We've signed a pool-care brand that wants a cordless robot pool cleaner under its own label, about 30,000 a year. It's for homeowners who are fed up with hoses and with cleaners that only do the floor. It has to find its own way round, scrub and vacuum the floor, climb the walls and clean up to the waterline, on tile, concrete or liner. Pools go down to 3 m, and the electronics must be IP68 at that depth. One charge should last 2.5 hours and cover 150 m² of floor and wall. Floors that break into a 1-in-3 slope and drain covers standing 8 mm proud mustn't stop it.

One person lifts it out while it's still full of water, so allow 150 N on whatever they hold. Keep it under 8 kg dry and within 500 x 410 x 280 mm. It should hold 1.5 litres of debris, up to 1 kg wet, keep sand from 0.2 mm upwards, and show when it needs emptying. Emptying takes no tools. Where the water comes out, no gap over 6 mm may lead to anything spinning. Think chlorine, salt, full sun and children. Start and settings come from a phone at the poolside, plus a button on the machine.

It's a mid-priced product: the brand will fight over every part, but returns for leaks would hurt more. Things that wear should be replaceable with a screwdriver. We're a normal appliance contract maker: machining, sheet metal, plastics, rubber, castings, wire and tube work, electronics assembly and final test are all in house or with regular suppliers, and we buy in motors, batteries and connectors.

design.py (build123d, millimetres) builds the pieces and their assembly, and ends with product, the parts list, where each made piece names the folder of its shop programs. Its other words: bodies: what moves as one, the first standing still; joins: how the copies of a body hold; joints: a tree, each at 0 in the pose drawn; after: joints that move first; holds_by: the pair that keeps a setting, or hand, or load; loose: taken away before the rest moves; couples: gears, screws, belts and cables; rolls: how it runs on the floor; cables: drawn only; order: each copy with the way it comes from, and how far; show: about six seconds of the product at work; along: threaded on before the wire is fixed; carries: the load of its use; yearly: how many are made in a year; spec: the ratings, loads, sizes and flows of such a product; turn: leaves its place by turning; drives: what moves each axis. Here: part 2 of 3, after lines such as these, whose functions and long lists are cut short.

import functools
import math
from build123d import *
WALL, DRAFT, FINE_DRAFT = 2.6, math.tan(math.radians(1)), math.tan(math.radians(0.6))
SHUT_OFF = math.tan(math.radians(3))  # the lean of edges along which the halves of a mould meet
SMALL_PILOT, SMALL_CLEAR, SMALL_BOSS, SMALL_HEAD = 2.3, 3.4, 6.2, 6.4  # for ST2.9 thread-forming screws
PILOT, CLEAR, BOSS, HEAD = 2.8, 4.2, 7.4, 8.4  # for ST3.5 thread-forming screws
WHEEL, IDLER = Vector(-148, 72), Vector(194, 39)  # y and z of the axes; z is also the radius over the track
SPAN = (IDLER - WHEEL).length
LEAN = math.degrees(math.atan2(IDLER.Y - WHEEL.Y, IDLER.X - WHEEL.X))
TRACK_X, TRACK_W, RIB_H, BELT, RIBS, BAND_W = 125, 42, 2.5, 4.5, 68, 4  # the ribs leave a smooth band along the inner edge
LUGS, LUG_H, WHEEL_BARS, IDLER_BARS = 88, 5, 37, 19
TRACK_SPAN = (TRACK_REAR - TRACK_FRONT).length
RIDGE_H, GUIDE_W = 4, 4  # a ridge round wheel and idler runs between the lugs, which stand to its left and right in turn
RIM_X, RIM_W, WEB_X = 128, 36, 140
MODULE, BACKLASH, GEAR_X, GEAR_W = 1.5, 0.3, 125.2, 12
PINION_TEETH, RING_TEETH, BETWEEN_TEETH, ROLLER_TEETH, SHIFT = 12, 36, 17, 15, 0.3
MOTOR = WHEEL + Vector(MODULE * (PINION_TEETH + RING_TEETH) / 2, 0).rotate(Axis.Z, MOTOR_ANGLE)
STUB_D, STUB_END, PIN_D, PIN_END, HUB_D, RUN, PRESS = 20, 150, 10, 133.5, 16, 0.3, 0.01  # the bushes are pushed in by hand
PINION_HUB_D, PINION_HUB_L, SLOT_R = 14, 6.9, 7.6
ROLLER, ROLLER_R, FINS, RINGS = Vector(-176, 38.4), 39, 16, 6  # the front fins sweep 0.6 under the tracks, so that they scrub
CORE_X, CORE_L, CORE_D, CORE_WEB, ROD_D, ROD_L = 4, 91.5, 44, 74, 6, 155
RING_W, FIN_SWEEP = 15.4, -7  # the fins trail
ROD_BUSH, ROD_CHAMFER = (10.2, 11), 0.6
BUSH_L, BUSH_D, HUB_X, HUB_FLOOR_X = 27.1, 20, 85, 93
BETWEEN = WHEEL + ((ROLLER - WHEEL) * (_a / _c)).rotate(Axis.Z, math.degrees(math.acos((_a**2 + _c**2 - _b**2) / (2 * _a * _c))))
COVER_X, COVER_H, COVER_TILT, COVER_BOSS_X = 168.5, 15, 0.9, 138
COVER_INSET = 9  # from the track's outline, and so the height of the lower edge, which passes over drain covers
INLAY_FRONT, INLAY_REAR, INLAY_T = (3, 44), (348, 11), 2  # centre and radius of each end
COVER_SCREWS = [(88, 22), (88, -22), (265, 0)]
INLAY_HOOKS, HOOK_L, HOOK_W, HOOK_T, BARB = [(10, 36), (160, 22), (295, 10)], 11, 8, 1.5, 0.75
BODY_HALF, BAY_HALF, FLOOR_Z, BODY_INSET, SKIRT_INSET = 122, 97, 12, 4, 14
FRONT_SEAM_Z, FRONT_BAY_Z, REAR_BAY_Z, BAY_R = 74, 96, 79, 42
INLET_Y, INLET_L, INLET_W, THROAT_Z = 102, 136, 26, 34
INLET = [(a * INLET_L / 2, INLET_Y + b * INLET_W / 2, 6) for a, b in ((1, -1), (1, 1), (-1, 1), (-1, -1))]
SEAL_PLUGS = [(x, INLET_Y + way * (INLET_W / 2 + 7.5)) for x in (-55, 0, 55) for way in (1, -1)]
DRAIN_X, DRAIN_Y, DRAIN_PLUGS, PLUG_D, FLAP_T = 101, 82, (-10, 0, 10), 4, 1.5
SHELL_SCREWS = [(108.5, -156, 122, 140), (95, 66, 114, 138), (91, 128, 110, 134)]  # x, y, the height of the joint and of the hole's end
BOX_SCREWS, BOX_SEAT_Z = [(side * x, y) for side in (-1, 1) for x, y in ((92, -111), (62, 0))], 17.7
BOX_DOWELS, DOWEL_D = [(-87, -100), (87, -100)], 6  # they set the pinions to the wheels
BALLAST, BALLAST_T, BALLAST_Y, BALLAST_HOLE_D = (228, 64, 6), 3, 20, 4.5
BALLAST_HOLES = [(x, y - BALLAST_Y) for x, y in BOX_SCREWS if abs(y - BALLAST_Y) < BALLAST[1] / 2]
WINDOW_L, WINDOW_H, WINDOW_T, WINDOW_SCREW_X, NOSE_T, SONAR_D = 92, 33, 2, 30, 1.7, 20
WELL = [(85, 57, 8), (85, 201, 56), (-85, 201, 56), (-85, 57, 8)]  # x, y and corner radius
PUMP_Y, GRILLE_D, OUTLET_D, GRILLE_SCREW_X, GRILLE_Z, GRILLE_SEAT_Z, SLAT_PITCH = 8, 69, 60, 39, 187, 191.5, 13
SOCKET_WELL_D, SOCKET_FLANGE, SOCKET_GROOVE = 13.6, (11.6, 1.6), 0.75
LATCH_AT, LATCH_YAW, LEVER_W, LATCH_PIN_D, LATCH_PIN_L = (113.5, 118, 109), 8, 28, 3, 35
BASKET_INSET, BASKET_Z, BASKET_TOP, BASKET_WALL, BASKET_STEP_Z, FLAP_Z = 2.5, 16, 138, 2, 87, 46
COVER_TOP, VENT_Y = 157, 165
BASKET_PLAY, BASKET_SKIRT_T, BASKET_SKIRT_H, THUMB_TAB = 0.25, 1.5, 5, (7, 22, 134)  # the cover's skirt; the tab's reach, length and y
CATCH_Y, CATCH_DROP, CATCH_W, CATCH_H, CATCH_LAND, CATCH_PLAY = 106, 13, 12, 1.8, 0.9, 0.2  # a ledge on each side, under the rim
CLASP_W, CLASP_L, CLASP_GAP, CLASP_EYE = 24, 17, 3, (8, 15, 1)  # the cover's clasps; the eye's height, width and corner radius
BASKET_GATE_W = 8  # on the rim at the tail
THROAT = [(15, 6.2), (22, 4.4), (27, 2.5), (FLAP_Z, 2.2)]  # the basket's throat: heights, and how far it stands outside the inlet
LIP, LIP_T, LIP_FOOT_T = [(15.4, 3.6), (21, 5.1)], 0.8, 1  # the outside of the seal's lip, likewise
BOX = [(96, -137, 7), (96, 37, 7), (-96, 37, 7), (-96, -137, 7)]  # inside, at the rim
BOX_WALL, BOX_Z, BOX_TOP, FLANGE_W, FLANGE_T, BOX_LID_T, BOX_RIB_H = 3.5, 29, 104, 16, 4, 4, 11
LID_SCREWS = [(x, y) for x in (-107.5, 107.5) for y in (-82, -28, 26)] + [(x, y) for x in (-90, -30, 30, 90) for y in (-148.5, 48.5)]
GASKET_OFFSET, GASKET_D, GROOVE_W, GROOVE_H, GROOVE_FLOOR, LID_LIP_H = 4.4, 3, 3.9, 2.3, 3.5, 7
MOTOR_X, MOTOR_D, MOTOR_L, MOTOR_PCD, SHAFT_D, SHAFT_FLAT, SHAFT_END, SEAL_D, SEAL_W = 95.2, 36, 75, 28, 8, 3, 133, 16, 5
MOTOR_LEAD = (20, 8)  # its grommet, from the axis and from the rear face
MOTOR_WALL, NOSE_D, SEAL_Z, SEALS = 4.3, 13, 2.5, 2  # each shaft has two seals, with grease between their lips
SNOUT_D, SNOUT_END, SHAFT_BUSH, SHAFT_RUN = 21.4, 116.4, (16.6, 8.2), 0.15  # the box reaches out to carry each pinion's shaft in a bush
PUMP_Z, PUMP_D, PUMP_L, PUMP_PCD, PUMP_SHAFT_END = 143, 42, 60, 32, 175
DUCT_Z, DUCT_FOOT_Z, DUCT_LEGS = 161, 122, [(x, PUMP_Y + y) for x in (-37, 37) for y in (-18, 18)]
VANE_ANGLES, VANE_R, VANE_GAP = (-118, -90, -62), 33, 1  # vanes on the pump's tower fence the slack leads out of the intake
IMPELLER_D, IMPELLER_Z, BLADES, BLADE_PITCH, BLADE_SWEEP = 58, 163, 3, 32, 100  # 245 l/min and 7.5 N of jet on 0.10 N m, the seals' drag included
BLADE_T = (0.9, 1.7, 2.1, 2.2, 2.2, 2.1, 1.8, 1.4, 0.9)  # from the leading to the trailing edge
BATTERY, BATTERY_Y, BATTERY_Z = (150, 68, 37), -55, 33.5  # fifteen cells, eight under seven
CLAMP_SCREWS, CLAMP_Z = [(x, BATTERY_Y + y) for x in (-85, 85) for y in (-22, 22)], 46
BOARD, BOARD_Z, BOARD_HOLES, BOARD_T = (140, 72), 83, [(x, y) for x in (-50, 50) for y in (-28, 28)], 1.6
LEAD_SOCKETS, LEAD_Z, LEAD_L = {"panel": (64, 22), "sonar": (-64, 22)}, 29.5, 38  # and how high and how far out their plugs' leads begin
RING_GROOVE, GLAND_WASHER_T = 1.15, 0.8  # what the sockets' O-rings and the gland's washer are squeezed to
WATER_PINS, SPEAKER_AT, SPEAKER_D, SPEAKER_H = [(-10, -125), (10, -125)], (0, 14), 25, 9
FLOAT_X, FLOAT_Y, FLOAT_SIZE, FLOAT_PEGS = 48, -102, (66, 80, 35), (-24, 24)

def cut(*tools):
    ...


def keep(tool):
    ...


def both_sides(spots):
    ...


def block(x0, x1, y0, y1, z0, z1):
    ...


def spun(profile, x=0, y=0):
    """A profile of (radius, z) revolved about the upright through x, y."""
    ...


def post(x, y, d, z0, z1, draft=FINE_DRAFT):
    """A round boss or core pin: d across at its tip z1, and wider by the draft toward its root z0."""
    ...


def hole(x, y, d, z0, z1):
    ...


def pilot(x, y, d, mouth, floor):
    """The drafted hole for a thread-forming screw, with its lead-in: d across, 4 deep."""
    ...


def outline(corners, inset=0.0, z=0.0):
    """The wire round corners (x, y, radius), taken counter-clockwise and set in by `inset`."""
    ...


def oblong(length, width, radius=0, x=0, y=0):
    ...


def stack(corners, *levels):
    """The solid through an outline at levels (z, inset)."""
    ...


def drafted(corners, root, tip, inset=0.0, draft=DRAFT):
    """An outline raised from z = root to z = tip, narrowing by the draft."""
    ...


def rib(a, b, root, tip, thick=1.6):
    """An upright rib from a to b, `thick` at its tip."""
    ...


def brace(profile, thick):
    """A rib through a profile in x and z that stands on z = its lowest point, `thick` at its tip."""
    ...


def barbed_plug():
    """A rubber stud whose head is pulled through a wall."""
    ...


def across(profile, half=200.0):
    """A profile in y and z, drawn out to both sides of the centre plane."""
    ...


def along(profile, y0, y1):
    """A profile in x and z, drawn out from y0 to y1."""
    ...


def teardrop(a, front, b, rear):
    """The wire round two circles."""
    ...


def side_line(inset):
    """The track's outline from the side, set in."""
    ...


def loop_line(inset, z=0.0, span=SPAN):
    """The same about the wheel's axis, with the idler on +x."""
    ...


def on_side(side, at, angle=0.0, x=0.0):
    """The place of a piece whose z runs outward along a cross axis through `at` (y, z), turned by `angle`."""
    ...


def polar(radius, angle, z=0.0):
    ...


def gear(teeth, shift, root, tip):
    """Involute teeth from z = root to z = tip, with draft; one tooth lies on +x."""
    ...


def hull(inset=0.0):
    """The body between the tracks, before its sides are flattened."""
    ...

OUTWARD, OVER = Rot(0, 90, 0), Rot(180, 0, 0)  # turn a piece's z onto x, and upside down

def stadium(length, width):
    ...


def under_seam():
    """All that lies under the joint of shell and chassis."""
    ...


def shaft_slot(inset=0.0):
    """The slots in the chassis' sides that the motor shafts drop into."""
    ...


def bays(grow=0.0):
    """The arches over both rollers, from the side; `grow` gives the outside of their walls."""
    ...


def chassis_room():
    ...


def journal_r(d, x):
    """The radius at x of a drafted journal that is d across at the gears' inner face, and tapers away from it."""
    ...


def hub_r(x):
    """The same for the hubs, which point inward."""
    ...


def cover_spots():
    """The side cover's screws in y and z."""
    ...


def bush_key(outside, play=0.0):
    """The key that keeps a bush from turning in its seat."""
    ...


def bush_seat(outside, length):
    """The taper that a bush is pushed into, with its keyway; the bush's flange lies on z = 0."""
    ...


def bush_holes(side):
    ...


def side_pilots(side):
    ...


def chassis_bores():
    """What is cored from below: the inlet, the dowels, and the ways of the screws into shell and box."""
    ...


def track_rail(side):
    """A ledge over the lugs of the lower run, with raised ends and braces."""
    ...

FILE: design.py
def make_chassis():
    tub = across(side_line(BODY_INSET), BODY_HALF) & block(-200, 200, -300, 300, FLOOR_Z, 200)
    with BuildPart() as chassis:
        add(tub & under_seam())
        add(across(side_line(SKIRT_INSET + 0.4), BODY_HALF) & tub)
        cut(chassis_room())
        within = (across(side_line(BODY_INSET + 1), BODY_HALF) & block(-200, 200, -300, 300, FLOOR_Z + 1, 200) & under_seam()) + (hull(WALL + 0.4) - under_seam())
        add([hump & within for hump in bays(WALL)])
        # Towers under the shell, cups and dowels under the dry box, and the inlet's throat
        add([post(x, y, HEAD + 4.2, FLOOR_Z + 1, joint) for x, y, joint, _ in both_sides(SHELL_SCREWS)])
        add([post(x, y, HEAD + 4.2, FLOOR_Z + 1, BOX_SEAT_Z) for x, y in BOX_SCREWS])
        add([spun([(0, FLOOR_Z + 1), (DOWEL_D / 2 + 0.15, FLOOR_Z + 1), (DOWEL_D / 2, BOX_Z - 3), (DOWEL_D / 2 - 1, BOX_Z - 1.5), (0, BOX_Z - 1.5)], x, y) for x, y in BOX_DOWELS])
        add(drafted(INLET, FLOOR_Z + 1, THROAT_Z, -2.2))
        # Floor ribs, and the ribs that tie the front towers to the sides
        x, y, joint, _ = SHELL_SCREWS[0]
        add([rib((side * (x + 5), y), (side * (BODY_HALF - 1.5), y), FLOOR_Z + 1, joint - 4, 1.2) for side in (1, -1)])
        add([rib((-BODY_HALF + 2, y), (BODY_HALF - 2, y), FLOOR_Z + 1, high) for y, high in ((-120, FLOOR_Z + 8), (30, BOX_SEAT_Z), (54, FLOOR_Z + 8))])
        cut(*bays())
        cut(*chassis_bores())
        # Webs that support the roller rods
        for at in (ROLLER, IDLER):
            web = across([(at.X - 8, at.Y - 5, 2), (at.X + 8, at.Y - 5, 2), (at.X + 15, at.Y + BAY_R + 1), (at.X - 15, at.Y + BAY_R + 1)], 3)
            fork = across([(at.X - 3.6, at.Y - 10), (at.X + 3.6, at.Y - 10), (at.X + 3.1, at.Y + 3.15, 3), (at.X - 3.1, at.Y + 3.15, 3)], 5)
            add((web & rib((0, at.X - 30), (0, at.X + 30), 85, at.Y - 6, 2.4) & bays(WALL / 2)[at == IDLER]) - fork)
        for side in (1, -1):
            # The wheel's stub, the intermediate gear's pin, the seats of the bushes and the side cover's bosses
            stub = on_side(side, WHEEL)
            tip = journal_r(STUB_D, STUB_END)
            add(stub * spun([(7.3, BODY_HALF - 1), (14, BODY_HALF - 1), (14, BODY_HALF + 1), (journal_r(STUB_D, BODY_HALF + 1), BODY_HALF + 1),
                             (tip, STUB_END - 0.6), (tip - 0.6, STUB_END), (7.7, STUB_END)]))
            add([stub * post(0, 0, BOSS, BODY_HALF - 1, STUB_END), *(stub * Rot(0, 0, a) * rib((-8.5, 0), (8.5, 0), BODY_HALF - 1, STUB_END - 4, 1.2) for a in (0, 90))])
            add(on_side(side, BETWEEN) * spun([(0, BODY_HALF - 1), (7.5, BODY_HALF - 1), (7.5, BODY_HALF + 1), (journal_r(PIN_D, BODY_HALF + 1), BODY_HALF + 1),
                                               (journal_r(PIN_D, PIN_END), PIN_END - 0.5), (PIN_D / 2 - 0.6, PIN_END), (0, PIN_END)]))
            add([on_side(side, at) * post(0, 0, BUSH_D + 5, BODY_HALF - 1, BODY_HALF + 1) for at in (ROLLER, IDLER)])
            add([on_side(side, at) * post(0, 0, BOSS, BODY_HALF - 1, COVER_BOSS_X) for at in cover_spots()])
            cut(*bush_holes(side), *side_pilots(side))
            add(track_rail(side))
        cut(shaft_slot())
        # Holes for the inlet's seal, and drains with the holes for their flaps
        cut(*(hole(x, y, PLUG_D, FLOOR_Z - 1, FLOOR_Z + WALL + 0.5) for x, y in SEAL_PLUGS))
        for x in (-DRAIN_X, DRAIN_X):
            cut(*(drafted(oblong(24, 10, 2, x, DRAIN_Y + y), FLOOR_Z - 1, FLOOR_Z + WALL + 1) for y in (14.5, 27)))
            cut(*(hole(x + u, DRAIN_Y, PLUG_D, FLOOR_Z - 1, FLOOR_Z + WALL + 0.5) for u in DRAIN_PLUGS))
    return chassis.part


def make_drain_flap():
    with BuildPart() as flap:
        add(stack(oblong(34, 43, 4, 0, 16), (-FLAP_T, 0), (0, 0)))
        with Locations(*((x, 0) for x in DRAIN_PLUGS)):
            add(barbed_plug())
    return flap.part


def make_inlet_seal():
    """A cup round the inlet, whose lip wipes the basket's throat; the dirty water, which stands higher, presses it on."""
    floor, ((z0, foot), (z1, tip)) = FLOOR_Z + WALL, LIP
    with BuildPart() as seal:
        add(stack(oblong(INLET_L + 13, INLET_W + 23, 4, 0, INLET_Y), (floor, 0), (floor + LIP_FOOT_T, 0)))
        add(stack(INLET, (z0, -foot), (z1, -tip)))
        cut(stack(INLET, (floor + LIP_FOOT_T, LIP_T - foot), (z1, LIP_T - tip)), stack(INLET, (floor, -2.3), (z1, -2.3)))
        add([Pos(x, y, floor) * OVER * barbed_plug() for x, y in SEAL_PLUGS])
    return seal.part


def make_ballast():
    with BuildPart() as plate:
        with BuildSketch():
            RectangleRounded(*BALLAST)
            with Locations(*BALLAST_HOLES):
                Circle(BALLAST_HOLE_D / 2, mode=Mode.SUBTRACT)
        extrude(amount=BALLAST_T)
    return plate.part


# Track drive: each piece's z runs outward from the gears' inner face

WEB, DRUM_T = WEB_X - GEAR_X, 2.1
RIM = (RIM_X - GEAR_X, WEB + WALL / 2, RIM_X + RIM_W - GEAR_X)  # inner edge, parting and outer edge


def add_rim(radius, bars):
    """A drum with cross bars that the track's lugs lie between, and the ridge that guides them."""
    tips = radius - RIB_H - BELT
    drum, fall = tips - LUG_H - 0.4, [abs(z - RIM[1]) * FINE_DRAFT for z in RIM]
    add(spun([*((drum - f, z) for f, z in zip(fall, RIM)), *((drum - DRUM_T + f, z) for f, z in zip(fall[::-1], RIM[::-1]))]))
    with PolarLocations(0, bars):
        add(stack([(drum - 1, -1.8), (tips, -1.5, 0.6), (tips, 1.5, 0.6), (drum - 1, 1.8)], *zip(RIM, fall)))
    add(spun([(drum - 1, RIM[1] - 1.4), (drum + RIDGE_H, RIM[1] - 1), (drum + RIDGE_H, RIM[1] + 1), (drum - 1, RIM[1] + 1.4)]))
    return drum - DRUM_T / 2


def add_hub():
    """The journal that runs in the chassis' bush, with slots for the roller's dogs and a floor for its screw."""
    tip, floor = HUB_X - GEAR_X, HUB_FLOOR_X - GEAR_X
    add(spun([(5.5, tip), (hub_r(HUB_X) - 0.5, tip), (hub_r(HUB_X), tip + 0.6), (HUB_D / 2, 0), (9.3, 0), (9.3, 1), (0, 1), (0, floor), (5.4, floor)]))
    with PolarLocations(6.5, 4):
        add(drafted(oblong(6, 2.6), tip - 0.1, floor - 1), mode=Mode.SUBTRACT)


def hub_bore(end):
    floor = HUB_FLOOR_X - GEAR_X
    return spun([(0, floor - 1), (CLEAR / 2, floor - 1), (CLEAR / 2, floor + WALL), (5.3, floor + WALL),
                 (5.65, 1.5), (6.8, 3), (6.8 + end * FINE_DRAFT, end + 1), (0, end + 1)])


WHEEL_HUB_L, WHEEL_BORE = STUB_END - 0.5 - GEAR_X, 24


def make_drive_wheel():
    with BuildPart() as wheel:
        add(gear(RING_TEETH, -SHIFT, WEB + 0.1, 0))
        cut(post(0, 0, 43.4, -1, WEB))
        inner = add_rim(WHEEL.Y, WHEEL_BARS)
        add(hole(0, 0, 2 * inner, WEB, WEB + WALL))
        with PolarLocations(0, 5):
            add(stack([(33, -9, 5), (50, -22, 4), (55.5, 0, 47), (50, 22, 4), (33, 9, 5)], (WEB - 1, 0), (WEB + WALL + 1, 0)), mode=Mode.SUBTRACT)
        add(spun([(0, 0), (14.2, 0), (14.4, RIM[1]), (14.2, WHEEL_HUB_L), (0, WHEEL_HUB_L)]))
        with PolarLocations(0, 5, start_angle=36):
            add([rib((13, y), (inner, y), WEB + 1, WHEEL_HUB_L - 1) for y in (-3.5, 3.5)] + [rib((13, 0), (23, 0), WEB + 1, 1)])
        cut(bush_seat(WHEEL_BORE, WHEEL_HUB_L))
    return wheel.part


def flanged_bush(bore, outside, length, flange_d, flange_t, draft=FINE_DRAFT):
    """The flange lies under z = 0, and the sleeve rises from it."""
    r, tip = outside / 2, outside / 2 - (length - 0.6) * FINE_DRAFT
    with BuildPart() as bush:
        with BuildSketch(Plane.XZ):
            Polygon((bore / 2 + 0.5, -flange_t), (flange_d / 2, -flange_t), (flange_d / 2, 0), (r, 0), (tip, length - 0.6), (tip - 0.35, length),
                    (bore / 2 - length * draft, length), (bore / 2 + flange_t * draft, 0.5 - flange_t), align=None)
        revolve(axis=Axis.Z)
        add(bush_key(outside))
    return bush.part


def make_wheel_bush():
    return flanged_bush(STUB_D + RUN, WHEEL_BORE, WHEEL_HUB_L, 28, 2)


def make_hub_bush():
    return flanged_bush(2 * hub_r(BODY_HALF + 1) + RUN, BUSH_D, BUSH_L, BUSH_D + 5, 1.9)


def make_rod_bush():
    return flanged_bush(ROD_D + RUN + 0.15, *ROD_BUSH, 14, 1.6)


def make_shaft_bush():
    """Its bore is closest at the flange, next to the pinion."""
    return flanged_bush(SHAFT_D + SHAFT_RUN, *SHAFT_BUSH, 20, 1.5, -FINE_DRAFT)


def make_wheel_cap():
    with BuildPart() as cap:
        with BuildSketch(Plane.XZ):
            Polygon((CLEAR / 2, 0), (5.6, 0), (5.7, -2.5), (7.2, -2.5), (7.5, 0), (18, 0), (18, 1.6), (17.2, 2.4), (CLEAR / 2, 2.4), align=None)
        revolve(axis=Axis.Z)
    return cap.part


def make_idler():
    with BuildPart() as idler:
        add_hub()
        inner = add_rim(IDLER.Y, IDLER_BARS)
        add([hole(0, 0, 2 * inner, WEB, WEB + WALL), spun([(0, 0.5), (9.3, 0.5), (9.5, RIM[1]), (9.25, RIM[2]), (0, RIM[2])])])
        with PolarLocations(0, 6):
            add([rib((8, 0), (inner, 0), RIM[1], end, 1.4) for end in (RIM[0] + 1, RIM[2] - 1)])
        cut(hub_bore(RIM[2]))
    return idler.part


def make_roller_gear():
    with BuildPart() as roller_gear:
        add_hub()
        add(gear(ROLLER_TEETH, 0, 0.8, GEAR_W + 0.4))
        cut(hub_bore(GEAR_W + 0.4))
    return roller_gear.part


def make_intermediate_gear():
    end = PIN_END - 0.3 - GEAR_X
    with BuildPart() as between:
        add(gear(BETWEEN_TEETH, SHIFT, 0.3, GEAR_W + 0.3))
        cut(post(0, 0, 18, -1, 3), post(0, 0, 18, GEAR_W + 1, 5.4))
        add(spun([(0, -2), (7.1, -2), (7.2, 4), (7.1, end), (0, end)]))
        cut(spun([(0, -2), (PIN_D / 2 + 0.6, -2), (journal_r(PIN_D + RUN, GEAR_X - 1.5), -1.5), (journal_r(PIN_D + RUN, GEAR_X + end), end), (0, end)]))
    return between.part


def shaft_seat(mouth, floor):
    """The bore with a flat that takes a motor's shaft."""
    r = SHAFT_D / 2
    flat = drafted(oblong(4, 12, 0, SHAFT_FLAT + 2), floor, mouth, draft=FINE_DRAFT)
    lead_in = spun([(0, mouth - 0.1), (r + 0.7, mouth - 0.1), (2.9, mouth + 1.6), (0, mouth + 1.6)])
    return post(0, 0, 2 * r, mouth, floor) - flat + lead_in


SHAFT_WEB = 2.4


def make_pinion():
    floor = SHAFT_END - GEAR_X
    with BuildPart() as pinion:
        add(gear(PINION_TEETH, SHIFT, -1.5, GEAR_W + 0.8))
        add(post(0, 0, PINION_HUB_D - 0.2, -1, -PINION_HUB_L))
        cut(shaft_seat(-PINION_HUB_L, floor), post(0, 0, 10, GEAR_W + 1, floor + SHAFT_WEB), hole(0, 0, SMALL_CLEAR, 0, GEAR_W))
    return pinion.part


def round_loop(count, inset, neutral):
    """`count` places round the track, set in by `inset` and evenly spaced on the line set in by `neutral`; x runs along the track, y looks out."""
    front, rear = WHEEL.Y - neutral, IDLER.Y - neutral
    wrap = math.acos((front - rear) / TRACK_SPAN)  # half of the idler's wrap
    arc, run = front * (math.pi - wrap), TRACK_SPAN * math.sin(wrap)
    half, places = arc + run + rear * wrap, []
    for k in range(count // 2):
        s = (k + 0.5) * half / (count // 2)
        angle = math.pi - s / front if s < arc else wrap if s < arc + run else (half - s) / rear
        part = min(max((s - arc) / run, 0), 1)
        p = Vector(TRACK_SPAN * part, 0) + polar(WHEEL.Y + (IDLER.Y - WHEEL.Y) * part - inset, angle)
        places += [Pos(p.X, way * p.Y) * Rot(0, 0, way * math.degrees(angle) - 90) for way in (1, -1)]
    return places


def track_line(inset, z=0.0):
    return loop_line(inset, z, TRACK_SPAN)


def track_body(inset, z0, z1):
    return Solid.extrude(Face(track_line(inset, z0)), (0, 0, z1 - z0))


TRACK_NEUTRAL, GUIDE_Z = RIB_H + BELT / 2, WEB_X + WALL / 2 - TRACK_X
LUG_ROWS = [(RIM_X - TRACK_X, GUIDE_Z - GUIDE_W / 2), (GUIDE_Z + GUIDE_W / 2, RIM_X + RIM_W - TRACK_X)]


def lug_places(row):
    return [place for k, place in enumerate(round_loop(LUGS, RIB_H + BELT, TRACK_NEUTRAL)) if (k + k // 2) % 2 == row]


def make_track():
    with BuildPart() as track:
        with BuildSketch():
            add(Face(track_line(RIB_H)))
            add(Face(track_line(RIB_H + BELT)), mode=Mode.SUBTRACT)
        extrude(amount=TRACK_W)
        with BuildSketch(Plane.XY.offset(BAND_W)):
            with Locations(*round_loop(RIBS, RIB_H, TRACK_NEUTRAL)):
                Polygon((-3.6, -1), (3.6, -1), (2.9, RIB_H - 0.1), (1, RIB_H), (0.5, 1), (-0.5, 1), (-1, RIB_H), (-2.9, RIB_H - 0.1), align=None)
        extrude(amount=TRACK_W - BAND_W)
        for row, (start, end) in enumerate(LUG_ROWS):
            with BuildSketch(Plane.XY.offset(start)):
                with Locations(*lug_places(row)):
                    Polygon((-2, -LUG_H), (2, -LUG_H), (3.3, 0.5), (-3.3, 0.5), align=None)
            extrude(amount=end - start)
        keep(Solid.make_loft([track_line(-0.5, -1), track_line(-0.5, TRACK_W - 2.5), track_line(RIB_H - 0.2, TRACK_W + 0.3)], ruled=True))
    return track.part


INLAY_PLACE = Pos(0, 0, COVER_H - INLAY_T) * Rot(0, COVER_TILT, 0)  # the floor of the inlay's recess


def inlay_line(grow, z):
    return Pos(0, 0, z) * teardrop((INLAY_FRONT[0], 0), INLAY_FRONT[1] + grow, (INLAY_REAR[0], 0), INLAY_REAR[1] + grow)


def cover_body(wall, sink, foot=0.0):
    """The side cover's dish: a rim, then a swell up to the inlay's edge."""
    brim = 5 - 0.7 * wall
    swell = Pos(0, 0, (brim + COVER_H - sink) / 2 + 1.1) * Rot(0, COVER_TILT / 2, 0) * teardrop(
        (INLAY_FRONT[0] / 2, 0), (WHEEL.Y - COVER_INSET - wall + INLAY_FRONT[1]) / 2 + 1,
        ((SPAN + INLAY_REAR[0]) / 2, 0), (IDLER.Y - COVER_INSET - wall + INLAY_REAR[1]) / 2 + 1)
    edge = loop_line(COVER_INSET + wall + 0.4, brim)
    return Solid.make_loft([loop_line(COVER_INSET + wall, foot), edge], ruled=True) + Solid.make_loft([edge, swell, INLAY_PLACE * inlay_line(1.2, INLAY_T - sink)])


def hook_spots():
    return [(s, way * t, way) for s, t in INLAY_HOOKS for way in (1, -1)]


def hook_slots():
    return [INLAY_PLACE * drafted(oblong(HOOK_W + 1.4, HOOK_T + 1.4, 0, s, t - way * (HOOK_T / 2 + 0.5)), 1, -2.3, draft=SHUT_OFF) for s, t, way in hook_spots()]


def cover_bores():
    foot = COVER_BOSS_X - COVER_X
    return [post(s, t, HEAD, COVER_H + 1, foot + 2.4) for s, t in COVER_SCREWS]


def make_side_cover():
    foot = COVER_BOSS_X - COVER_X
    with BuildPart() as cover:
        add(cover_body(0, 0))
        cut(cover_body(2.4, INLAY_T + 2.2, -1))
        for s, t, way in hook_spots():
            floor = (INLAY_PLACE * Pos(s, t)).position.Z
            add(drafted(oblong(HOOK_W + 2, 1.8, 0, s, t + way), floor - 1, floor - HOOK_L + 0.1, draft=FINE_DRAFT))
        for s, t in COVER_SCREWS:
            add(post(s, t, HEAD + 4, (INLAY_PLACE * Pos(s, t)).position.Z - 1, foot - 1.5))
            cut(post(s, t, BOSS + 0.3, foot - 2, foot, 0.15), hole(s, t, CLEAR, foot - 1, foot + 3))
        cut(INLAY_PLACE * Solid.make_loft([inlay_line(0.3, 0), inlay_line(0.5, INLAY_T + 1)], ruled=True))
        cut(*hook_slots(), *cover_bores())
    return cover.part


def hook(length, width, barb, ramp):
    """A snap hook that hangs from z = 0; its barb looks to +y, and the ramp behind it lets it be pulled out again."""
    tip = -length - 3.8
    return across([(-HOOK_T - 0.2, 0.5), (-HOOK_T + 0.1, tip), (-0.5, tip), (barb, -length - ramp - 0.45), (barb, -length - ramp), (0, -length), (0, 0.5)], width / 2)


def make_inlay():
    with BuildPart() as inlay:
        add(Solid.make_loft([inlay_line(0, 0), inlay_line(-0.1, INLAY_T - 0.3), inlay_line(-0.7, INLAY_T + 0.2)], ruled=True))
        add([Pos(s, t) * Rot(0, 0, 90 - 90 * way) * hook(HOOK_L, HOOK_W, BARB, BARB) for s, t, way in hook_spots()])
        add(post(*COVER_SCREWS[0], 2.6, 0.5, -HOOK_L - 3.8))  # the gate's pin, which stands in a screw's well
    return inlay.part


# Rollers

def core_r(z):
    return CORE_D / 2 - abs(z - CORE_L / 2) * FINE_DRAFT


def make_roller_core():
    web, boss_end, mouth = CORE_WEB + 2.4, HUB_FLOOR_X - CORE_X, hub_r(CORE_X + CORE_L) + 0.06
    with BuildPart() as core:
        with BuildSketch(Plane.XZ):
            Polygon((4, 0), (7, 0), (7.8, CORE_WEB), (CORE_D / 2 - 3, CORE_WEB), (CORE_D / 2 - 2.2, 0), (core_r(0), 0), (CORE_D / 2, CORE_L / 2), (core_r(CORE_L), CORE_L),
                    (CORE_D / 2 - 2.6, CORE_L), (CORE_D / 2 - 2.8, web), (10.3, web), (10.1, CORE_L), (mouth + 0.4, CORE_L), (mouth, CORE_L - 0.6),
                    (hub_r(CORE_X + web) + 0.06, web), (BOSS / 2 + 0.15, web), (BOSS / 2, boss_end), (0, boss_end), (0, CORE_WEB), (3.6, CORE_WEB), align=None)
        revolve(axis=Axis.Z)
        cut(pilot(0, 0, PILOT, boss_end, web), post(0, 0, 7.3, 0, CORE_WEB), bush_seat(*ROD_BUSH))
        with PolarLocations(0, 4):
            add(rib((3, 0), (9, 0), web - 1, boss_end - 2, 2))  # dogs
            add(stack(oblong(3, 3, 0, CORE_D / 2), (0, 0.5), (CORE_L / 2, 0), (CORE_L, 0.5)))  # keys for the fin rings
    return core.part


def make_fin_ring():
    r, tip = CORE_D / 2 + 2.4, polar(ROLLER_R, math.radians(FIN_SWEEP))
    with BuildPart() as ring:
        with BuildSketch():
            Circle(r)
            Circle(CORE_D / 2 - 0.9, mode=Mode.SUBTRACT)
            with PolarLocations(CORE_D / 2, 4):
                Rectangle(2.4, 3, mode=Mode.SUBTRACT)
        extrude(amount=RING_W)
        with PolarLocations(0, FINS, start_angle=180 / FINS):
            add(stack([(r - 1, -1.5), (tip.X - 0.3, tip.Y - 0.9), (tip.X, tip.Y + 0.3), (r - 1, 1.1)], (0.9, 0), (RING_W, 0)))
    return ring.part


def make_roller_rod():
    with BuildPart() as rod:
        Cylinder(ROD_D / 2, ROD_L, align=(Align.CENTER, Align.CENTER, Align.MIN))
        chamfer(rod.edges().filter_by(GeomType.CIRCLE), ROD_CHAMFER)
    return rod.part


# Dry box and what it holds

def box_body(inset, floor, height=BOX_TOP):
    """The box set in from its inner face; the front is raked to clear the roller's arch."""
    rake = Pos(0, BOX[0][1] - BOX_WALL, 77) * Rot(26, 0, 0) * block(-150, 150, -80, BOX_WALL + inset, -120, 60)
    return stack(BOX, (floor, inset + (BOX_TOP - floor) * DRAFT), (height, inset - (height - BOX_TOP) * DRAFT)) - rake


def bolt_circle(pcd):
    return [polar(pcd / 2, math.radians(a)) for a in (45, 135, 225, 315)]


def seal_seat(lead_in=0.5):
    """From a motor's face at z = 0: the bore for its nose, a shoulder, and the seat for the lip seals."""
    end, r = SEAL_Z + SEALS * SEAL_W, SEAL_D / 2 - 0.06
    return spun([(0, -0.2), (NOSE_D / 2, -0.2), (NOSE_D / 2 + 0.03, SEAL_Z), (r, SEAL_Z), (r + (end - SEAL_Z) * FINE_DRAFT, end - 0.4), (r + lead_in + 0.1, end + 0.1), (0, end + 0.1)])


def shaft_bush_place(side):
    return on_side(side, MOTOR, 0, SNOUT_END) * OVER


def motor_holes(side):
    place = on_side(side, MOTOR, 0, MOTOR_X)
    bush = shaft_bush_place(side) * bush_seat(SHAFT_BUSH[0], SHAFT_BUSH[1] + 0.5)
    return [place * seal_seat(lead_in=0.1), bush, *(place * post(p.X, p.Y, SMALL_CLEAR, MOTOR_WALL + 0.1, -0.2) for p in bolt_circle(MOTOR_PCD))]


def snout(side):
    """The pad for a motor's screws, and the tube that carries its seals and its bush, braced to wall and flange."""
    root, r = MOTOR_X + 1.5, SNOUT_D / 2
    stays = [(0, 17), (180, 17), (-90 * side, 22)]
    with BuildPart() as tube_and_stays:
        add([post(0, 0, MOTOR_D - 1, root, MOTOR_X + MOTOR_WALL), post(0, 0, SNOUT_D, root, SNOUT_END)])
        add([Rot(0, 0, turn) * brace([(r - 1, root), (reach, root), (reach, root + 3), (r - 1, SNOUT_END - 1)], 2) for turn, reach in stays])
        high = BOX_TOP - FLANGE_T + 0.5 - MOTOR.Y
        add(Rot(0, 0, 90 * side) * brace([(r - 1, root), (high, root), (high, SNOUT_END - 6), (r - 1, SNOUT_END - 1)], 2))
    return on_side(side, MOTOR) * tube_and_stays.part


BOX_FEET = [(x, y, BOX_SEAT_Z + BALLAST_T * ((x, y - BALLAST_Y) in BALLAST_HOLES)) for x, y in BOX_SCREWS]  # the rear ones stand on the ballast


def make_dry_box():
    floor, flange = BOX_Z + BOX_WALL, BOX_TOP - FLANGE_T
    with BuildPart() as box:
        add(box_body(-BOX_WALL, BOX_Z))
        add(drafted(BOX, BOX_TOP, flange, -FLANGE_W))
        # The rim is deepened under the gasket's groove, and each screw's boss is tied to the wall
        add(stack(BOX, (flange + 0.2, -GASKET_OFFSET - 4.6), (BOX_TOP - GROOVE_H - GROOVE_FLOOR, -GASKET_OFFSET - 1.6)))
        for x, y in LID_SCREWS:
            wall = (min(max(x, BOX[2][0]), BOX[0][0]), min(max(y, BOX[0][1]), BOX[1][1]))
            add([post(x, y, BOSS, flange + 1, BOX_TOP - 11), rib(wall, (x, y), flange + 1, BOX_TOP - 10.5, 2.2)])
        add([snout(side) for side in (1, -1)])
        # Ribs and feet under the floor
        add([rib((x, -113), (x, 38), BOX_Z + 1, BOX_Z - 8, 2) for x in (-78, -46, -15, 15, 46, 78)] + [rib((-96, y), (96, y), BOX_Z + 1, BOX_Z - 8, 2) for y in (-75, -30)])
        add([post(x, y, BOSS, BOX_Z + 1, foot) for x, y, foot in BOX_FEET])
        for x, y in BOX_DOWELS:  # their slots lie across the robot
            add(Pos(x, y) * drafted(stadium(DOWEL_D + 6, DOWEL_D + 4.6), BOX_Z + 1, BOX_Z - 8))
            cut(Pos(x, y) * drafted(stadium(DOWEL_D + 1.7, DOWEL_D + 0.3), BOX_Z - 8.1, BOX_Z, draft=FINE_DRAFT))
        cut(box_body(0, floor, BOX_TOP + 1))
        # Seats for the motors, the battery and its clamp, and the speaker
        add([Pos(side * (MOTOR_X + 1), MOTOR.X + p.X) * drafted(oblong(2, 6), 64, MOTOR.Y + 13, draft=0) for side in (1, -1) for p in bolt_circle(MOTOR_PCD)[:2]])
        add([post(x, y, BOSS, floor - 1, CLAMP_Z) for x, y in CLAMP_SCREWS])
        add([rib((-55, BATTERY_Y + y), (55, BATTERY_Y + y), floor - 1, floor + 9, 2) for y in (-BATTERY[1] / 2 - 1.5, BATTERY[1] / 2 + 1.5)])
        add([rib((x, BATTERY_Y - 30), (x, BATTERY_Y + 30), floor - 1, BATTERY_Z, 2) for x in (-55, 0, 55)])
        add(spun([(SPEAKER_D / 2 + 0.2, floor - 1), (SPEAKER_D / 2 + 2.2, floor - 1), (SPEAKER_D / 2 + 2, floor + 2), (SPEAKER_D / 2 + 0.4, floor + 2)], *SPEAKER_AT))
        cut(drafted(BOX, BOX_TOP + 0.1, BOX_TOP - GROOVE_H, -GASKET_OFFSET - GROOVE_W / 2) - drafted(BOX, BOX_TOP - GROOVE_H - 1, BOX_TOP + 1, -GASKET_OFFSET + GROOVE_W / 2))
        cut(*motor_holes(1), *motor_holes(-1))
        cut(*(pilot(x, y, PILOT, BOX_TOP, BOX_TOP - 12) for x, y in LID_SCREWS), *(pilot(x, y, PILOT, CLAMP_Z, floor) for x, y in CLAMP_SCREWS))
        cut(*(pilot(x, y, PILOT, foot, BOX_Z + 0.6) for x, y, foot in BOX_FEET))
    return box.part


def make_gasket():
    path = outline(BOX, -GASKET_OFFSET)
    with BuildPart() as gasket:
        with BuildSketch(Plane(path @ 0, z_dir=path % 0)):
            Circle(GASKET_D / 2)
        sweep(path=path)
    return gasket.part


LID_TOP, TOWER_TOP, SEAL_TOP, PIN_Z = BOX_TOP + BOX_LID_T, PUMP_Z + 4, PUMP_Z + SEAL_Z + SEALS * SEAL_W, 113
FLOAT_Z = LID_TOP + BOX_RIB_H
PEGS = [(x, FLOAT_Y + y) for x in (-FLOAT_X, FLOAT_X) for y in FLOAT_PEGS]


def tower_room():
    return post(0, PUMP_Y, PUMP_D + 1.4, BOX_TOP - 4, PUMP_Z, DRAFT)


def make_box_lid():
    with BuildPart() as lid:
        add(drafted(BOX, BOX_TOP, LID_TOP, -FLANGE_W))
        add(drafted(BOX, BOX_TOP + 0.5, BOX_TOP - LID_LIP_H, 0.4) - drafted(BOX, BOX_TOP - LID_LIP_H - 1, BOX_TOP + 1, 2.8))  # it stiffens the edge between the screws
        add([rib((x, y), (x, 40), LID_TOP - 1, FLOAT_Z, 2.2) for x, y in both_sides([(20, -134), (FLOAT_X, -138), (84, -138)])])
        add([post(0, PUMP_Y, PUMP_D + 8, LID_TOP - 1, TOWER_TOP, DRAFT), post(0, PUMP_Y, SEAL_D + 6, TOWER_TOP - 1, SEAL_TOP)])
        add([Pos(0, PUMP_Y) * Rot(0, 0, turn) * rib((PUMP_D / 2 + 3, 0), (VANE_R, 0), LID_TOP - 1, DUCT_Z - VANE_GAP) for turn in VANE_ANGLES])
        add([post(x, y, BOSS, LID_TOP - 1, DUCT_FOOT_Z) for x, y in DUCT_LEGS] + [post(x, y, 7.6, LID_TOP - 1, PIN_Z) for x, y in WATER_PINS])
        add([post(x, y, BOSS, LID_TOP - 1, FLOAT_Z + 18) for x, y in PEGS])
        cut(tower_room(), Pos(0, PUMP_Y, PUMP_Z) * seal_seat())
        cut(*(post(p.X, PUMP_Y + p.Y, SMALL_CLEAR, TOWER_TOP + 1, PUMP_Z - 1) for p in bolt_circle(PUMP_PCD)))
        cut(*(pilot(x, y, PILOT, DUCT_FOOT_Z, LID_TOP) for x, y in DUCT_LEGS), *(post(x, y, 3, FLOAT_Z + 19, LID_TOP) for x, y in PEGS))
        cut(*(post(x, y, d, LID_TOP + 1, BOX_TOP - 1) for spots, d in ((LID_SCREWS, CLEAR), (LEAD_SOCKETS.values(), 16.2)) for x, y in spots))
        cut(*(pilot(x, y, 3.2, PIN_Z, BOX_TOP - 1) for x, y in WATER_PINS))
    return lid.part


WATER_PIN_L = 14
WATER_PIN = [(0, -WATER_PIN_L), (1.25, -WATER_PIN_L), (1.5, 0.6 - WATER_PIN_L), (1.5, 0), (2.5, 0), (2.5, 1.2), (2.1, 1.6), (0, 1.6)]


def make_water_pin():
    with BuildPart() as pin:
        with BuildSketch(Plane.XZ):
            Polygon(*WATER_PIN, align=None)
        revolve(axis=Axis.Z)
    return pin.part


CLAMP_TOP, PAD = BATTERY_Z + BATTERY[2] + 2, (130, 40, 3)


def clamp_profile(grow):
    """The inside of the clamp's bridge, or with `grow` its outside."""
    x = BATTERY[0] / 2 + 0.1 + grow
    return [(x + 0.4, CLAMP_Z + grow), (x, CLAMP_TOP + grow, 1 + grow), (-x, CLAMP_TOP + grow, 1 + grow), (-x - 0.4, CLAMP_Z + grow)]


def clamp_plan():
    return drafted(oblong(182, 68, 5, 0, BATTERY_Y), CLAMP_Z, BOARD_Z, draft=SHUT_OFF)


def make_battery_clamp():
    with BuildPart() as clamp:
        add(along(clamp_profile(2.4), BATTERY_Y - 40, BATTERY_Y + 40))
        add(block(-95, 95, BATTERY_Y - 40, BATTERY_Y + 40, CLAMP_Z, CLAMP_Z + 2.4))
        cut(along(clamp_profile(0), BATTERY_Y - 41, BATTERY_Y + 41))
        keep(clamp_plan())
        add([rib((-74, BATTERY_Y + y), (74, BATTERY_Y + y), CLAMP_TOP + 1, CLAMP_TOP + 7.4) for y in (-18, 0, 18)])
        add([post(x, BATTERY_Y + y, SMALL_BOSS, CLAMP_TOP + 1, BOARD_Z) for x, y in BOARD_HOLES])
        cut(*(pilot(x, BATTERY_Y + y, SMALL_PILOT, BOARD_Z, CLAMP_TOP - 1) for x, y in BOARD_HOLES), *(hole(x, y, CLEAR, CLAMP_Z - 1, CLAMP_Z + 3) for x, y in CLAMP_SCREWS))
    return clamp.part


def make_battery_pad():
    with BuildPart() as pad:
        with BuildSketch():
            RectangleRounded(*PAD[:2], 4)
        extrude(amount=PAD[2])
    return pad.part


def make_main_board():
    with BuildPart() as board:
        with BuildSketch():
            RectangleRounded(*BOARD, 3)
            with Locations(*BOARD_HOLES):
                Circle(1.6, mode=Mode.SUBTRACT)
        extrude(amount=BOARD_T)
    return board.part


def make_float():
    with BuildPart() as foam:
        add(drafted(oblong(*FLOAT_SIZE[:2], 8), 0, FLOAT_SIZE[2], draft=2 * DRAFT))
        fillet(foam.faces().sort_by(Axis.Z)[-1].edges(), 4)
        cut(*(post(0, y, BOSS - 0.9, -1, FLOAT_SIZE[2] + 1) for y in FLOAT_PEGS))
    return foam.part

# Pump

def make_duct():
    r, flange = OUTLET_D / 2, DUCT_Z + 2.4
    with BuildPart() as duct:
        add(spun([(r + 3, DUCT_Z), (r + 6, DUCT_Z), (r + 6, flange), (r + 2.7, flange), (r + 2.4, GRILLE_Z - 1.2), (r + 1.8, GRILLE_Z - 0.5), (r + 0.25, GRILLE_Z - 0.5),
                  (r, DUCT_Z + 4), (r + 0.9, DUCT_Z + 1.4)], 0, PUMP_Y))
        for x, y in DUCT_LEGS:
            add([hole(x, y, 16, DUCT_Z, flange), post(x, y, HEAD + 4, DUCT_Z + 1, DUCT_FOOT_Z - 1.5)])
            cut(post(x, y, HEAD, flange + 0.1, DUCT_FOOT_Z + 2.4), hole(x, y, CLEAR, DUCT_FOOT_Z - 1, DUCT_FOOT_Z + 3))
            cut(post(x, y, BOSS + 0.3, DUCT_FOOT_Z - 2, DUCT_FOOT_Z, 0.15))  # the socket for the lid's boss
    return duct.part


def blade_z(angle):
    return 2.5 + angle * BLADE_PITCH / 360


def blade(r0, r1, sections, margin=0):
    """A sector of the impeller's helix through sections (under, over) about its middle; it is left-handed, and lifts when turned counter-clockwise from above."""
    angles = [-margin + k * (BLADE_SWEEP + 2 * margin) / (len(sections) - 1) for k in range(len(sections))]
    return Solid.make_loft([Wire.make_polygon([polar(r, -math.radians(a), blade_z(a) + z) for r, z in ((r0, under), (r1, under), (r1, over), (r0, over))])
                            for a, (under, over) in zip(angles, sections)])


def make_impeller():
    floor = PUMP_SHAFT_END - IMPELLER_Z
    with BuildPart() as impeller:
        add(spun([(0, 0), (7.1, 0), (7.3, 9), (7.1, floor + 6), (0, floor + 6)]))
        with PolarLocations(0, BLADES):
            add(blade(6, IMPELLER_D / 2, [(-t / 2, t / 2) for t in BLADE_T]))
        cut(shaft_seat(0, floor), post(0, 0, 9, floor + 7, floor + SHAFT_WEB), hole(0, 0, SMALL_CLEAR, 0, floor + 5))
    return impeller.part


# Filter basket

def basket_body(inset, height=BASKET_TOP):
    """Its tail is stepped up over the rear roller's arch."""
    step = outline([(146, -30), (260, -30), (260, BASKET_STEP_Z + 1), (174, BASKET_STEP_Z, 8), (147, 58, 8)], -inset)
    return stack(WELL, *((z, BASKET_INSET + inset + (BASKET_TOP - z) * DRAFT) for z in (BASKET_Z + inset, height))) - across(step)


def basket_wall(name):
    """The inside of a wall at the rim: x runs along it, y up it, z out through it."""
    inset = BASKET_INSET + BASKET_WALL
    x, y, turn = {"front": (0, WELL[0][1] + inset, 0), "left": (WELL[0][0] - inset, CATCH_Y, 90),
                  "rear": (0, WELL[1][1] - inset, 180), "right": (inset - WELL[0][0], CATCH_Y, 270)}[name]
    return Pos(x, y, BASKET_TOP) * Rot(0, 0, turn) * Rot(91, 0, 0)


# Each wall's mesh: its width and height, how far its top lies under the rim, and its windows across and down
MESHES = {"front": (146, 110, 5, 4, 2), "left": (74, 94, 21, 2, 2), "right": (74, 94, 21, 2, 2), "rear": (56, 40, 5, 2, 1)}
MESH_T, MESH_LAP, BAR = 0.3, 3, 5
FLAP_Y, FLAP_PLUGS, FLAP_CUP_D = INLET_Y - INLET_W / 2 - 14, (-60, -20, 20, 60), 6.4
FLAP_HINGE_T, FLAP_PANEL_T, FLAP_LAP = 1.2, 4.5, 6.5


def mesh_place(name):
    _, height, drop, _, _ = MESHES[name]
    return basket_wall(name) * Pos(0, -drop - height / 2)


def make_mesh(name):
    with BuildPart() as mesh:
        with BuildSketch():
            RectangleRounded(*MESHES[name][:2], 3)
        extrude(amount=MESH_T)
    return mesh.part


def make_front_mesh():
    return make_mesh("front")


def make_side_mesh():
    return make_mesh("left")


def make_rear_mesh():
    return make_mesh("rear")


def basket_windows(name):
    width, height, _, columns, rows = MESHES[name]
    w, h = (width - 2 * MESH_LAP + BAR) / columns, (height - 2 * MESH_LAP + BAR) / rows
    middles = [((i - (columns - 1) / 2) * w, (j - (rows - 1) / 2) * h) for i in range(columns) for j in range(rows)]
    return [mesh_place(name) * drafted(oblong(w - BAR, h - BAR, 3, *middle), BASKET_WALL + 0.5, 0, draft=0.08) for middle in middles]


def basket_catch(name):
    """A square ledge for the cover's clasp, under a lead-in of 30 degrees."""
    tip, crest = BASKET_WALL + CATCH_H, CATCH_LAND - CATCH_DROP
    lead_in = across([(-CATCH_DROP, 0), (crest + tip / math.tan(math.radians(30)), 0), (crest, tip), (-CATCH_DROP, tip)])
    return basket_wall(name) * (drafted(oblong(CATCH_W, 2 * CATCH_DROP), BASKET_WALL / 2, tip, draft=2 * DRAFT) & lead_in)


def basket_throat(wall):
    """A funnel that finds the inlet and takes the seal's lip; with `wall`, its outside."""
    levels = [(z, -out - wall) for z, out in THROAT]
    return stack(INLET, (BASKET_Z + 0.5, levels[0][1] + 0.3), *levels[1:]) if wall else stack(INLET, *levels, (FLAP_Z + 1, levels[-1][1] + DRAFT))


def flap_cups():
    """The hollows of the posts that the inlet flap is buttoned to."""
    return [post(x, FLAP_Y, FLAP_CUP_D, BASKET_Z - 1, FLAP_Z - WALL) for x in FLAP_PLUGS]


def make_basket():
    meshes = [mesh_place(name) * make_mesh(name) for name in MESHES]
    with BuildPart() as basket:
        add(basket_body(0))
        cut(basket_body(BASKET_WALL, BASKET_TOP + 1))
        add([basket_throat(BASKET_WALL), *(post(x, FLAP_Y, FLAP_CUP_D + 2 * BASKET_WALL - 0.8, BASKET_Z + 1, FLAP_Z) for x in FLAP_PLUGS)])
        add([rib((x, 68), (x, 140), BASKET_Z + 1, FLOOR_Z + WALL) for x in (-77, 77)])
        add([basket_catch("left"), basket_catch("right")])
        cut(basket_throat(0), *flap_cups(), *(hole(x, FLAP_Y, PLUG_D, FLAP_Z - WALL - 1, FLAP_Z + 1) for x in FLAP_PLUGS))
        cut(*meshes)
        cut(*(window for name in MESHES for window in basket_windows(name)))
    return basket.part


def make_inlet_flap():
    """A thin hinge, and a thick panel that spans the throat: it sags 1 under the water of a full hull."""
    mouth = 2 * THROAT[-1][1]
    length, width, middle = INLET_L + mouth + 10, INLET_W + mouth + 2 * FLAP_LAP, INLET_Y - FLAP_Y
    with BuildPart() as flap:
        add(stack([(length / 2, -5, 4), (length / 2, middle + width / 2, 7), (-length / 2, middle + width / 2, 7), (-length / 2, -5, 4)], (0, 0), (FLAP_HINGE_T, 0)))
        add(drafted(oblong(length - 1, width - 4.5, 6.5, 0, middle + 1.75), FLAP_HINGE_T - 0.1, FLAP_PANEL_T, draft=0.2))
        add([Pos(x, 0) * OVER * barbed_plug() for x in FLAP_PLUGS])
    return flap.part


VENT_Z, TROUGH_Z, POCKET_Z = COVER_TOP - 3, 149, 139
BRIM_INSET = BASKET_INSET - BASKET_PLAY - BASKET_SKIRT_T


def basket_dome(wall):
    """The cover's dome with a trough and a finger pocket on each side of its spine, and the dish of the air vent, set in by `wall`."""
    dome = stack(WELL, (BASKET_TOP - bool(wall), BASKET_INSET + 5 + wall), (COVER_TOP - wall, BASKET_INSET + 14 + wall * 0.6))
    pockets = [drafted(oblong(length, width, 8, side * (start + length / 2), 119), COVER_TOP + 1, floor - wall, -wall, 0.07)
               for start, length, width, floor in ((5.5, 100, 56, TROUGH_Z), (6.5, 28, 44, POCKET_Z)) for side in (1, -1)]
    return dome.cut(*pockets, post(0, VENT_Y, 27 + 2 * wall, COVER_TOP + 1, VENT_Z - wall, 0.1))


def basket_skirt(depth):
    """A wall that hangs from the cover's brim, round the outside of the basket."""
    return drafted(WELL, BASKET_TOP, BASKET_TOP - depth, BRIM_INSET, FINE_DRAFT) - drafted(WELL, BASKET_TOP, BASKET_TOP - depth, BASKET_INSET - BASKET_PLAY, -FINE_DRAFT)


def clasp_eye(side, reach):
    """The opening that takes the basket's catch, drawn outward by `reach`."""
    place = Pos(side * (WELL[0][0] - BASKET_INSET), CATCH_Y, BASKET_TOP - CATCH_DROP - CATCH_PLAY + CLASP_EYE[0] / 2) * Rot(0, side * 90, 0)
    return place * drafted(oblong(*CLASP_EYE), 0, reach, draft=-2 * DRAFT)


def make_basket_cover():
    lip, width = BASKET_INSET + BASKET_WALL + 0.4, 2 * WELL[0][0]
    with BuildPart() as cover:
        add(drafted(WELL, BASKET_TOP, BASKET_TOP + 2, BRIM_INSET))
        add(basket_dome(0))
        # The basket's rim stands between a lip with a lead-in and a skirt, which keeps it from bulging when the mesh is soiled
        add(stack(WELL, (BASKET_TOP, lip), (BASKET_TOP - 1, lip + DRAFT), (BASKET_TOP - 2.5, lip + 0.9))
            - drafted(WELL, BASKET_TOP - 3, BASKET_TOP + 1, BASKET_INSET + BASKET_WALL + 2))
        # The skirt is open at the clasps and over the basket's gate
        gaps = [oblong(width, CLASP_W + 2 * CLASP_GAP, 0, 0, CATCH_Y), oblong(BASKET_GATE_W + 4, 2 * BASKET_INSET, 0, 0, WELL[1][1])]
        add(basket_skirt(BASKET_SKIRT_H).cut(*(drafted(gap, BASKET_TOP - BASKET_SKIRT_H, BASKET_TOP) for gap in gaps)))
        # Ribs round the dome's tail
        (x, y, r), slope = WELL[1], stack(WELL, (BASKET_TOP, BASKET_INSET + 1), (BASKET_TOP + 11, BASKET_INSET + 10.5))
        spokes = [Pos(0, y - r) * Rot(0, 0, 90), *(Pos(side * (x - r - back), y - r) * Rot(0, 0, 90 - side * turn) for back, turn in ((11, 0), (0, 9), (0, 32), (0, 55)) for side in (1, -1))]
        add([place * rib((r - 15, 0), (r, 0), BASKET_TOP + 1, BASKET_TOP + 12, 1.2) & slope for place in spokes])
        cut(basket_dome(2))
        # Two clasps carry the basket; one lets go when the wall under it is pressed in and its thumb tab is lifted
        reach, length, at = THUMB_TAB
        add([drafted(oblong(2 * reach, length, 4, side * (x - BASKET_INSET), at), BASKET_TOP, BASKET_TOP + 2) - basket_dome(2) for side in (1, -1)])
        add(basket_skirt(CLASP_L) & drafted(oblong(width, CLASP_W, 0, 0, CATCH_Y), BASKET_TOP, BASKET_TOP - CLASP_L))
        cut(clasp_eye(1, BASKET_INSET), clasp_eye(-1, BASKET_INSET))
        with Locations((0, VENT_Y)):
            add(hole(0, 0, 3.2, VENT_Z - 3, VENT_Z + 1), mode=Mode.SUBTRACT)
            with PolarLocations(7.5, 6):
                add(hole(0, 0, 4.5, VENT_Z - 3, VENT_Z + 1), mode=Mode.SUBTRACT)
    return cover.part



def pan_screw(d, length, head_d, head_h, point):
    with BuildPart() as screw:
        with BuildSketch(Plane.XZ):
            Polygon((0, -length), (0.1 * d if point else 0.38 * d, -length), (d / 2, (0.8 if point else 0.12) * d - length), (d / 2, 0),
                    (head_d / 2, 0), (head_d / 2, 0.55 * head_h), (0.33 * head_d, head_h), (0, head_h), align=None)
        revolve(axis=Axis.Z)
        with BuildSketch(Plane.XY.offset(head_h)):
            Rectangle(0.55 * head_d, 0.2 * d)
            Rectangle(0.2 * d, 0.55 * head_d)
        extrude(amount=-0.55 * head_h, mode=Mode.SUBTRACT)
    return screw.part


def tube(outside, bore, z0, z1):
    with BuildPart() as ring:
        with BuildSketch(Plane.XY.offset(z0)):
            Circle(outside / 2)
            Circle(bore / 2, mode=Mode.SUBTRACT)
        extrude(amount=z1 - z0)
    return ring.part


def motor_case(d, length, pcd):
    """The mounting face lies at z = 0, and the bearing nose above it."""
    with BuildPart() as case:
        add(spun([(0, -length), (d / 2 - 1, -length), (d / 2, 1 - length), (d / 2, 0), (NOSE_D / 2 - 0.06, 0), (NOSE_D / 2 - 0.06, 1.6), (NOSE_D / 2 - 0.45, 2), (0, 2)]))
        cut(hole(0, 0, SHAFT_D + 0.06, -16.1, 3), *(hole(p.X, p.Y, 3, -8, 1) for p in bolt_circle(pcd)))
    return case.part


def make_gearmotor():
    """Its lead leaves sideways, so that the two motors can stand back to back while they are fitted."""
    with BuildPart() as gearmotor:
        add(motor_case(MOTOR_D, MOTOR_L, MOTOR_PCD))
        add(Pos(0, 0, MOTOR_LEAD[1] - MOTOR_L) * OUTWARD * post(0, 0, 6, MOTOR_D / 2 - 1, MOTOR_LEAD[0]))
    return gearmotor.part


def motor_shaft(length, flat):
    with BuildPart() as shaft:
        add(spun([(0, -16), (SHAFT_D / 2, -16), (SHAFT_D / 2, length - 0.5), (SHAFT_D / 2 - 0.5, length), (0, length)]))
        cut(block(SHAFT_FLAT, 6, -6, 6, length - flat, length + 1), hole(0, 0, 3, length - 10, length + 1))
    return shaft.part


def make_shaft_seal():
    with BuildPart() as seal:
        add(spun([(SHAFT_D / 2 - 0.2, 3.6), (SHAFT_D / 2 + 0.6, 0), (SEAL_D / 2 + 0.08, 0), (SEAL_D / 2 + 0.08, SEAL_W), (SHAFT_D / 2 + 0.4, SEAL_W)]))
    return seal.part


def make_battery():
    with BuildPart() as battery:
        Box(*BATTERY, align=(Align.CENTER, Align.CENTER, Align.MIN))
        fillet(battery.edges().filter_by(Axis.Y), 8)
    return battery.part


SONAR_BACK = -11.2


def make_sonar():
    with BuildPart() as sonar:
        add([stack(stadium(76, 22), (SONAR_BACK, 0), (-NOSE_T, 0)), stack(oblong(44, 22, 4), (-22, 0), (SONAR_BACK, 0))])
        add(spun([(0, -NOSE_T), (SONAR_D / 2 - 0.2, -NOSE_T), (SONAR_D / 2 - 0.2, 1.6), (SONAR_D / 2 - 1, 2.2), (6, 2.2), (5.5, 1.6), (0, 1.6)]))
        for x in (-WINDOW_SCREW_X, WINDOW_SCREW_X):
            cut(hole(x, 0, SMALL_BOSS + 0.7, SONAR_BACK + 2, 0), hole(x, 0, SMALL_CLEAR, SONAR_BACK - 1, 0))
    return sonar.part


def make_speaker():
    """An exciter: its foot is bonded to the box's unbroken floor, which sounds."""
    r = SPEAKER_D / 2
    with BuildPart() as speaker:
        add(spun([(0, 0), (r, 0), (r, 1.5), (r - 3, 2.5), (r - 3, 3.5), (r - 0.5, 4), (r - 0.5, SPEAKER_H), (0, SPEAKER_H)]))
    return speaker.part


def make_nut(flats, bore, height):
    with BuildPart() as nut:
        with BuildSketch():
            RegularPolygon(flats / 2, 6, major_radius=False)
            Circle(bore / 2, mode=Mode.SUBTRACT)
        extrude(amount=height)
    return nut.part


def make_gland():
    with BuildPart() as gland:
        add(spun([(0, -8), (6, -8), (6, 5.5), (8.35, 5.5), (8.35, 16), (6, 22), (0, 22)]))
        with BuildSketch():
            RegularPolygon(7.5, 6, major_radius=False)
        extrude(amount=3.5)
        Hole(2.1)
    return gland.part


def make_lead_socket():
    """An M12 socket on an M16 x 1.5 thread, with the groove for an O-ring under its flange."""
    with BuildPart() as socket:
        add(spun([(0, -10), (8, -10), (8, 1), (7.5, 1), (7.5, 13), (6, 13), (6, 5), (0, 5)]))
        with BuildSketch():
            RegularPolygon(11, 6, major_radius=False)
        extrude(amount=4)
        cut(spun([(8, 0), (10, 0), (10, RING_GROOVE), (8, RING_GROOVE)]))
    return socket.part


def o_ring(bore, cord):
    with BuildPart() as ring:
        Torus((bore + cord) / 2, cord / 2)
    return ring.part


def make_lead_plug():
    with BuildPart() as angled:
        add(spun([(0, 5), (6, 5), (6, 13.3), (7.5, 13.3), (7.5, 22), (7, 22), (7, 36.5), (0, 36.5)]))
        add(Pos(0, 0, LEAD_Z) * Rot(90, 0, 0) * spun([(0, 0), (6, 0), (6, LEAD_L - 12), (3.5, LEAD_L), (0, LEAD_L)]))
    return angled.part


def make_socket():
    """A potted 5.5 x 2.1 socket on an M8 x 1 thread, with an O-ring's groove under its flange; its mouth stands clear of drips in the well."""
    r, high = SOCKET_FLANGE[0] / 2, SOCKET_FLANGE[1]
    with BuildPart() as socket:
        add(spun([(0, -13), (3.25, -13), (3.25, -8), (4, -8), (4, SOCKET_GROOVE), (5.3, SOCKET_GROOVE), (5.3, 0), (r, 0), (r, high), (4, high), (4, 4),
                  (2.85, 4), (2.85, -5), (1, -5), (1, 3), (0, 3)]))
    return socket.part


def make_vent_valve():
    with BuildPart() as valve:
        add(spun([(0, -5), (1, -5), (2.2, -2.6), (2.2, -2), (1.6, -2), (1.6, 0), (11, 0), (11, 0.6), (2, 1.4), (0, 1.4)]))
    return valve.part


def make_latch_pin():
    with BuildPart() as pin:
        r = LATCH_PIN_D / 2
        add(spun([(0, 0), (r + 0.04, 0), (r + 0.04, 2.8), (r - 0.02, 3), (r - 0.02, LATCH_PIN_L - 0.4), (r - 0.4, LATCH_PIN_L), (0, LATCH_PIN_L)]))
    return pin.part


# Where the copies stand; of a pair, the left one comes first

SIDES, SIDE_NAMES = (1, -1), ("left", "right")
AXLES = [(side, at) for at in (ROLLER, IDLER) for side in SIDES]


def meshing(angle, at, teeth, mate_at, mate_teeth):
    """How a gear is turned so that it meshes with one that is turned by `angle`."""
    way = math.degrees(math.atan2((mate_at - at).Y, (mate_at - at).X))
    return way + 180 - (angle - way) * teeth / mate_teeth + 180 / mate_teeth


WHEEL_ANGLE = 180 + LEAN
PINION_ANGLE = meshing(WHEEL_ANGLE, WHEEL, RING_TEETH, MOTOR, PINION_TEETH)
BETWEEN_ANGLE = meshing(WHEEL_ANGLE, WHEEL, RING_TEETH, BETWEEN, BETWEEN_TEETH)
ROLLER_ANGLE = meshing(BETWEEN_ANGLE, BETWEEN, BETWEEN_TEETH, ROLLER, ROLLER_TEETH) - 360 / ROLLER_TEETH


def axle_place(side, at, x):
    return on_side(side, at, ROLLER_ANGLE if at == ROLLER else LEAN, x)


def ring_places(side, at):
    first = CORE_X + CORE_L - RINGS * RING_W
    return [axle_place(1, at, side * (first + (k + 0.5) * RING_W) - RING_W / 2) for k in range(RINGS)]


def cover_place(side):
    return on_side(side, WHEEL, LEAN, COVER_X)


def from_below(spots):
    return [Pos(x, y, joint - 2.4) * OVER for x, y, joint, *_ in spots]


PUMP_PLACE, MOTOR_PLACES = Pos(0, PUMP_Y, PUMP_Z), [on_side(side, MOTOR, -90, MOTOR_X) for side in SIDES]
SEAL_PLACES = [place * Pos(0, 0, SEAL_Z + k * SEAL_W) for place in (*MOTOR_PLACES, PUMP_PLACE) for k in range(SEALS)]

if __name__ == "__main__":
    screw, small_screw, machine_screw = pan_screw(3.5, 13, 6.6, 2.9, True), pan_screw(2.9, 9.5, 5.5, 2.41, True), pan_screw(3, 10, 5.6, 2.4, False)
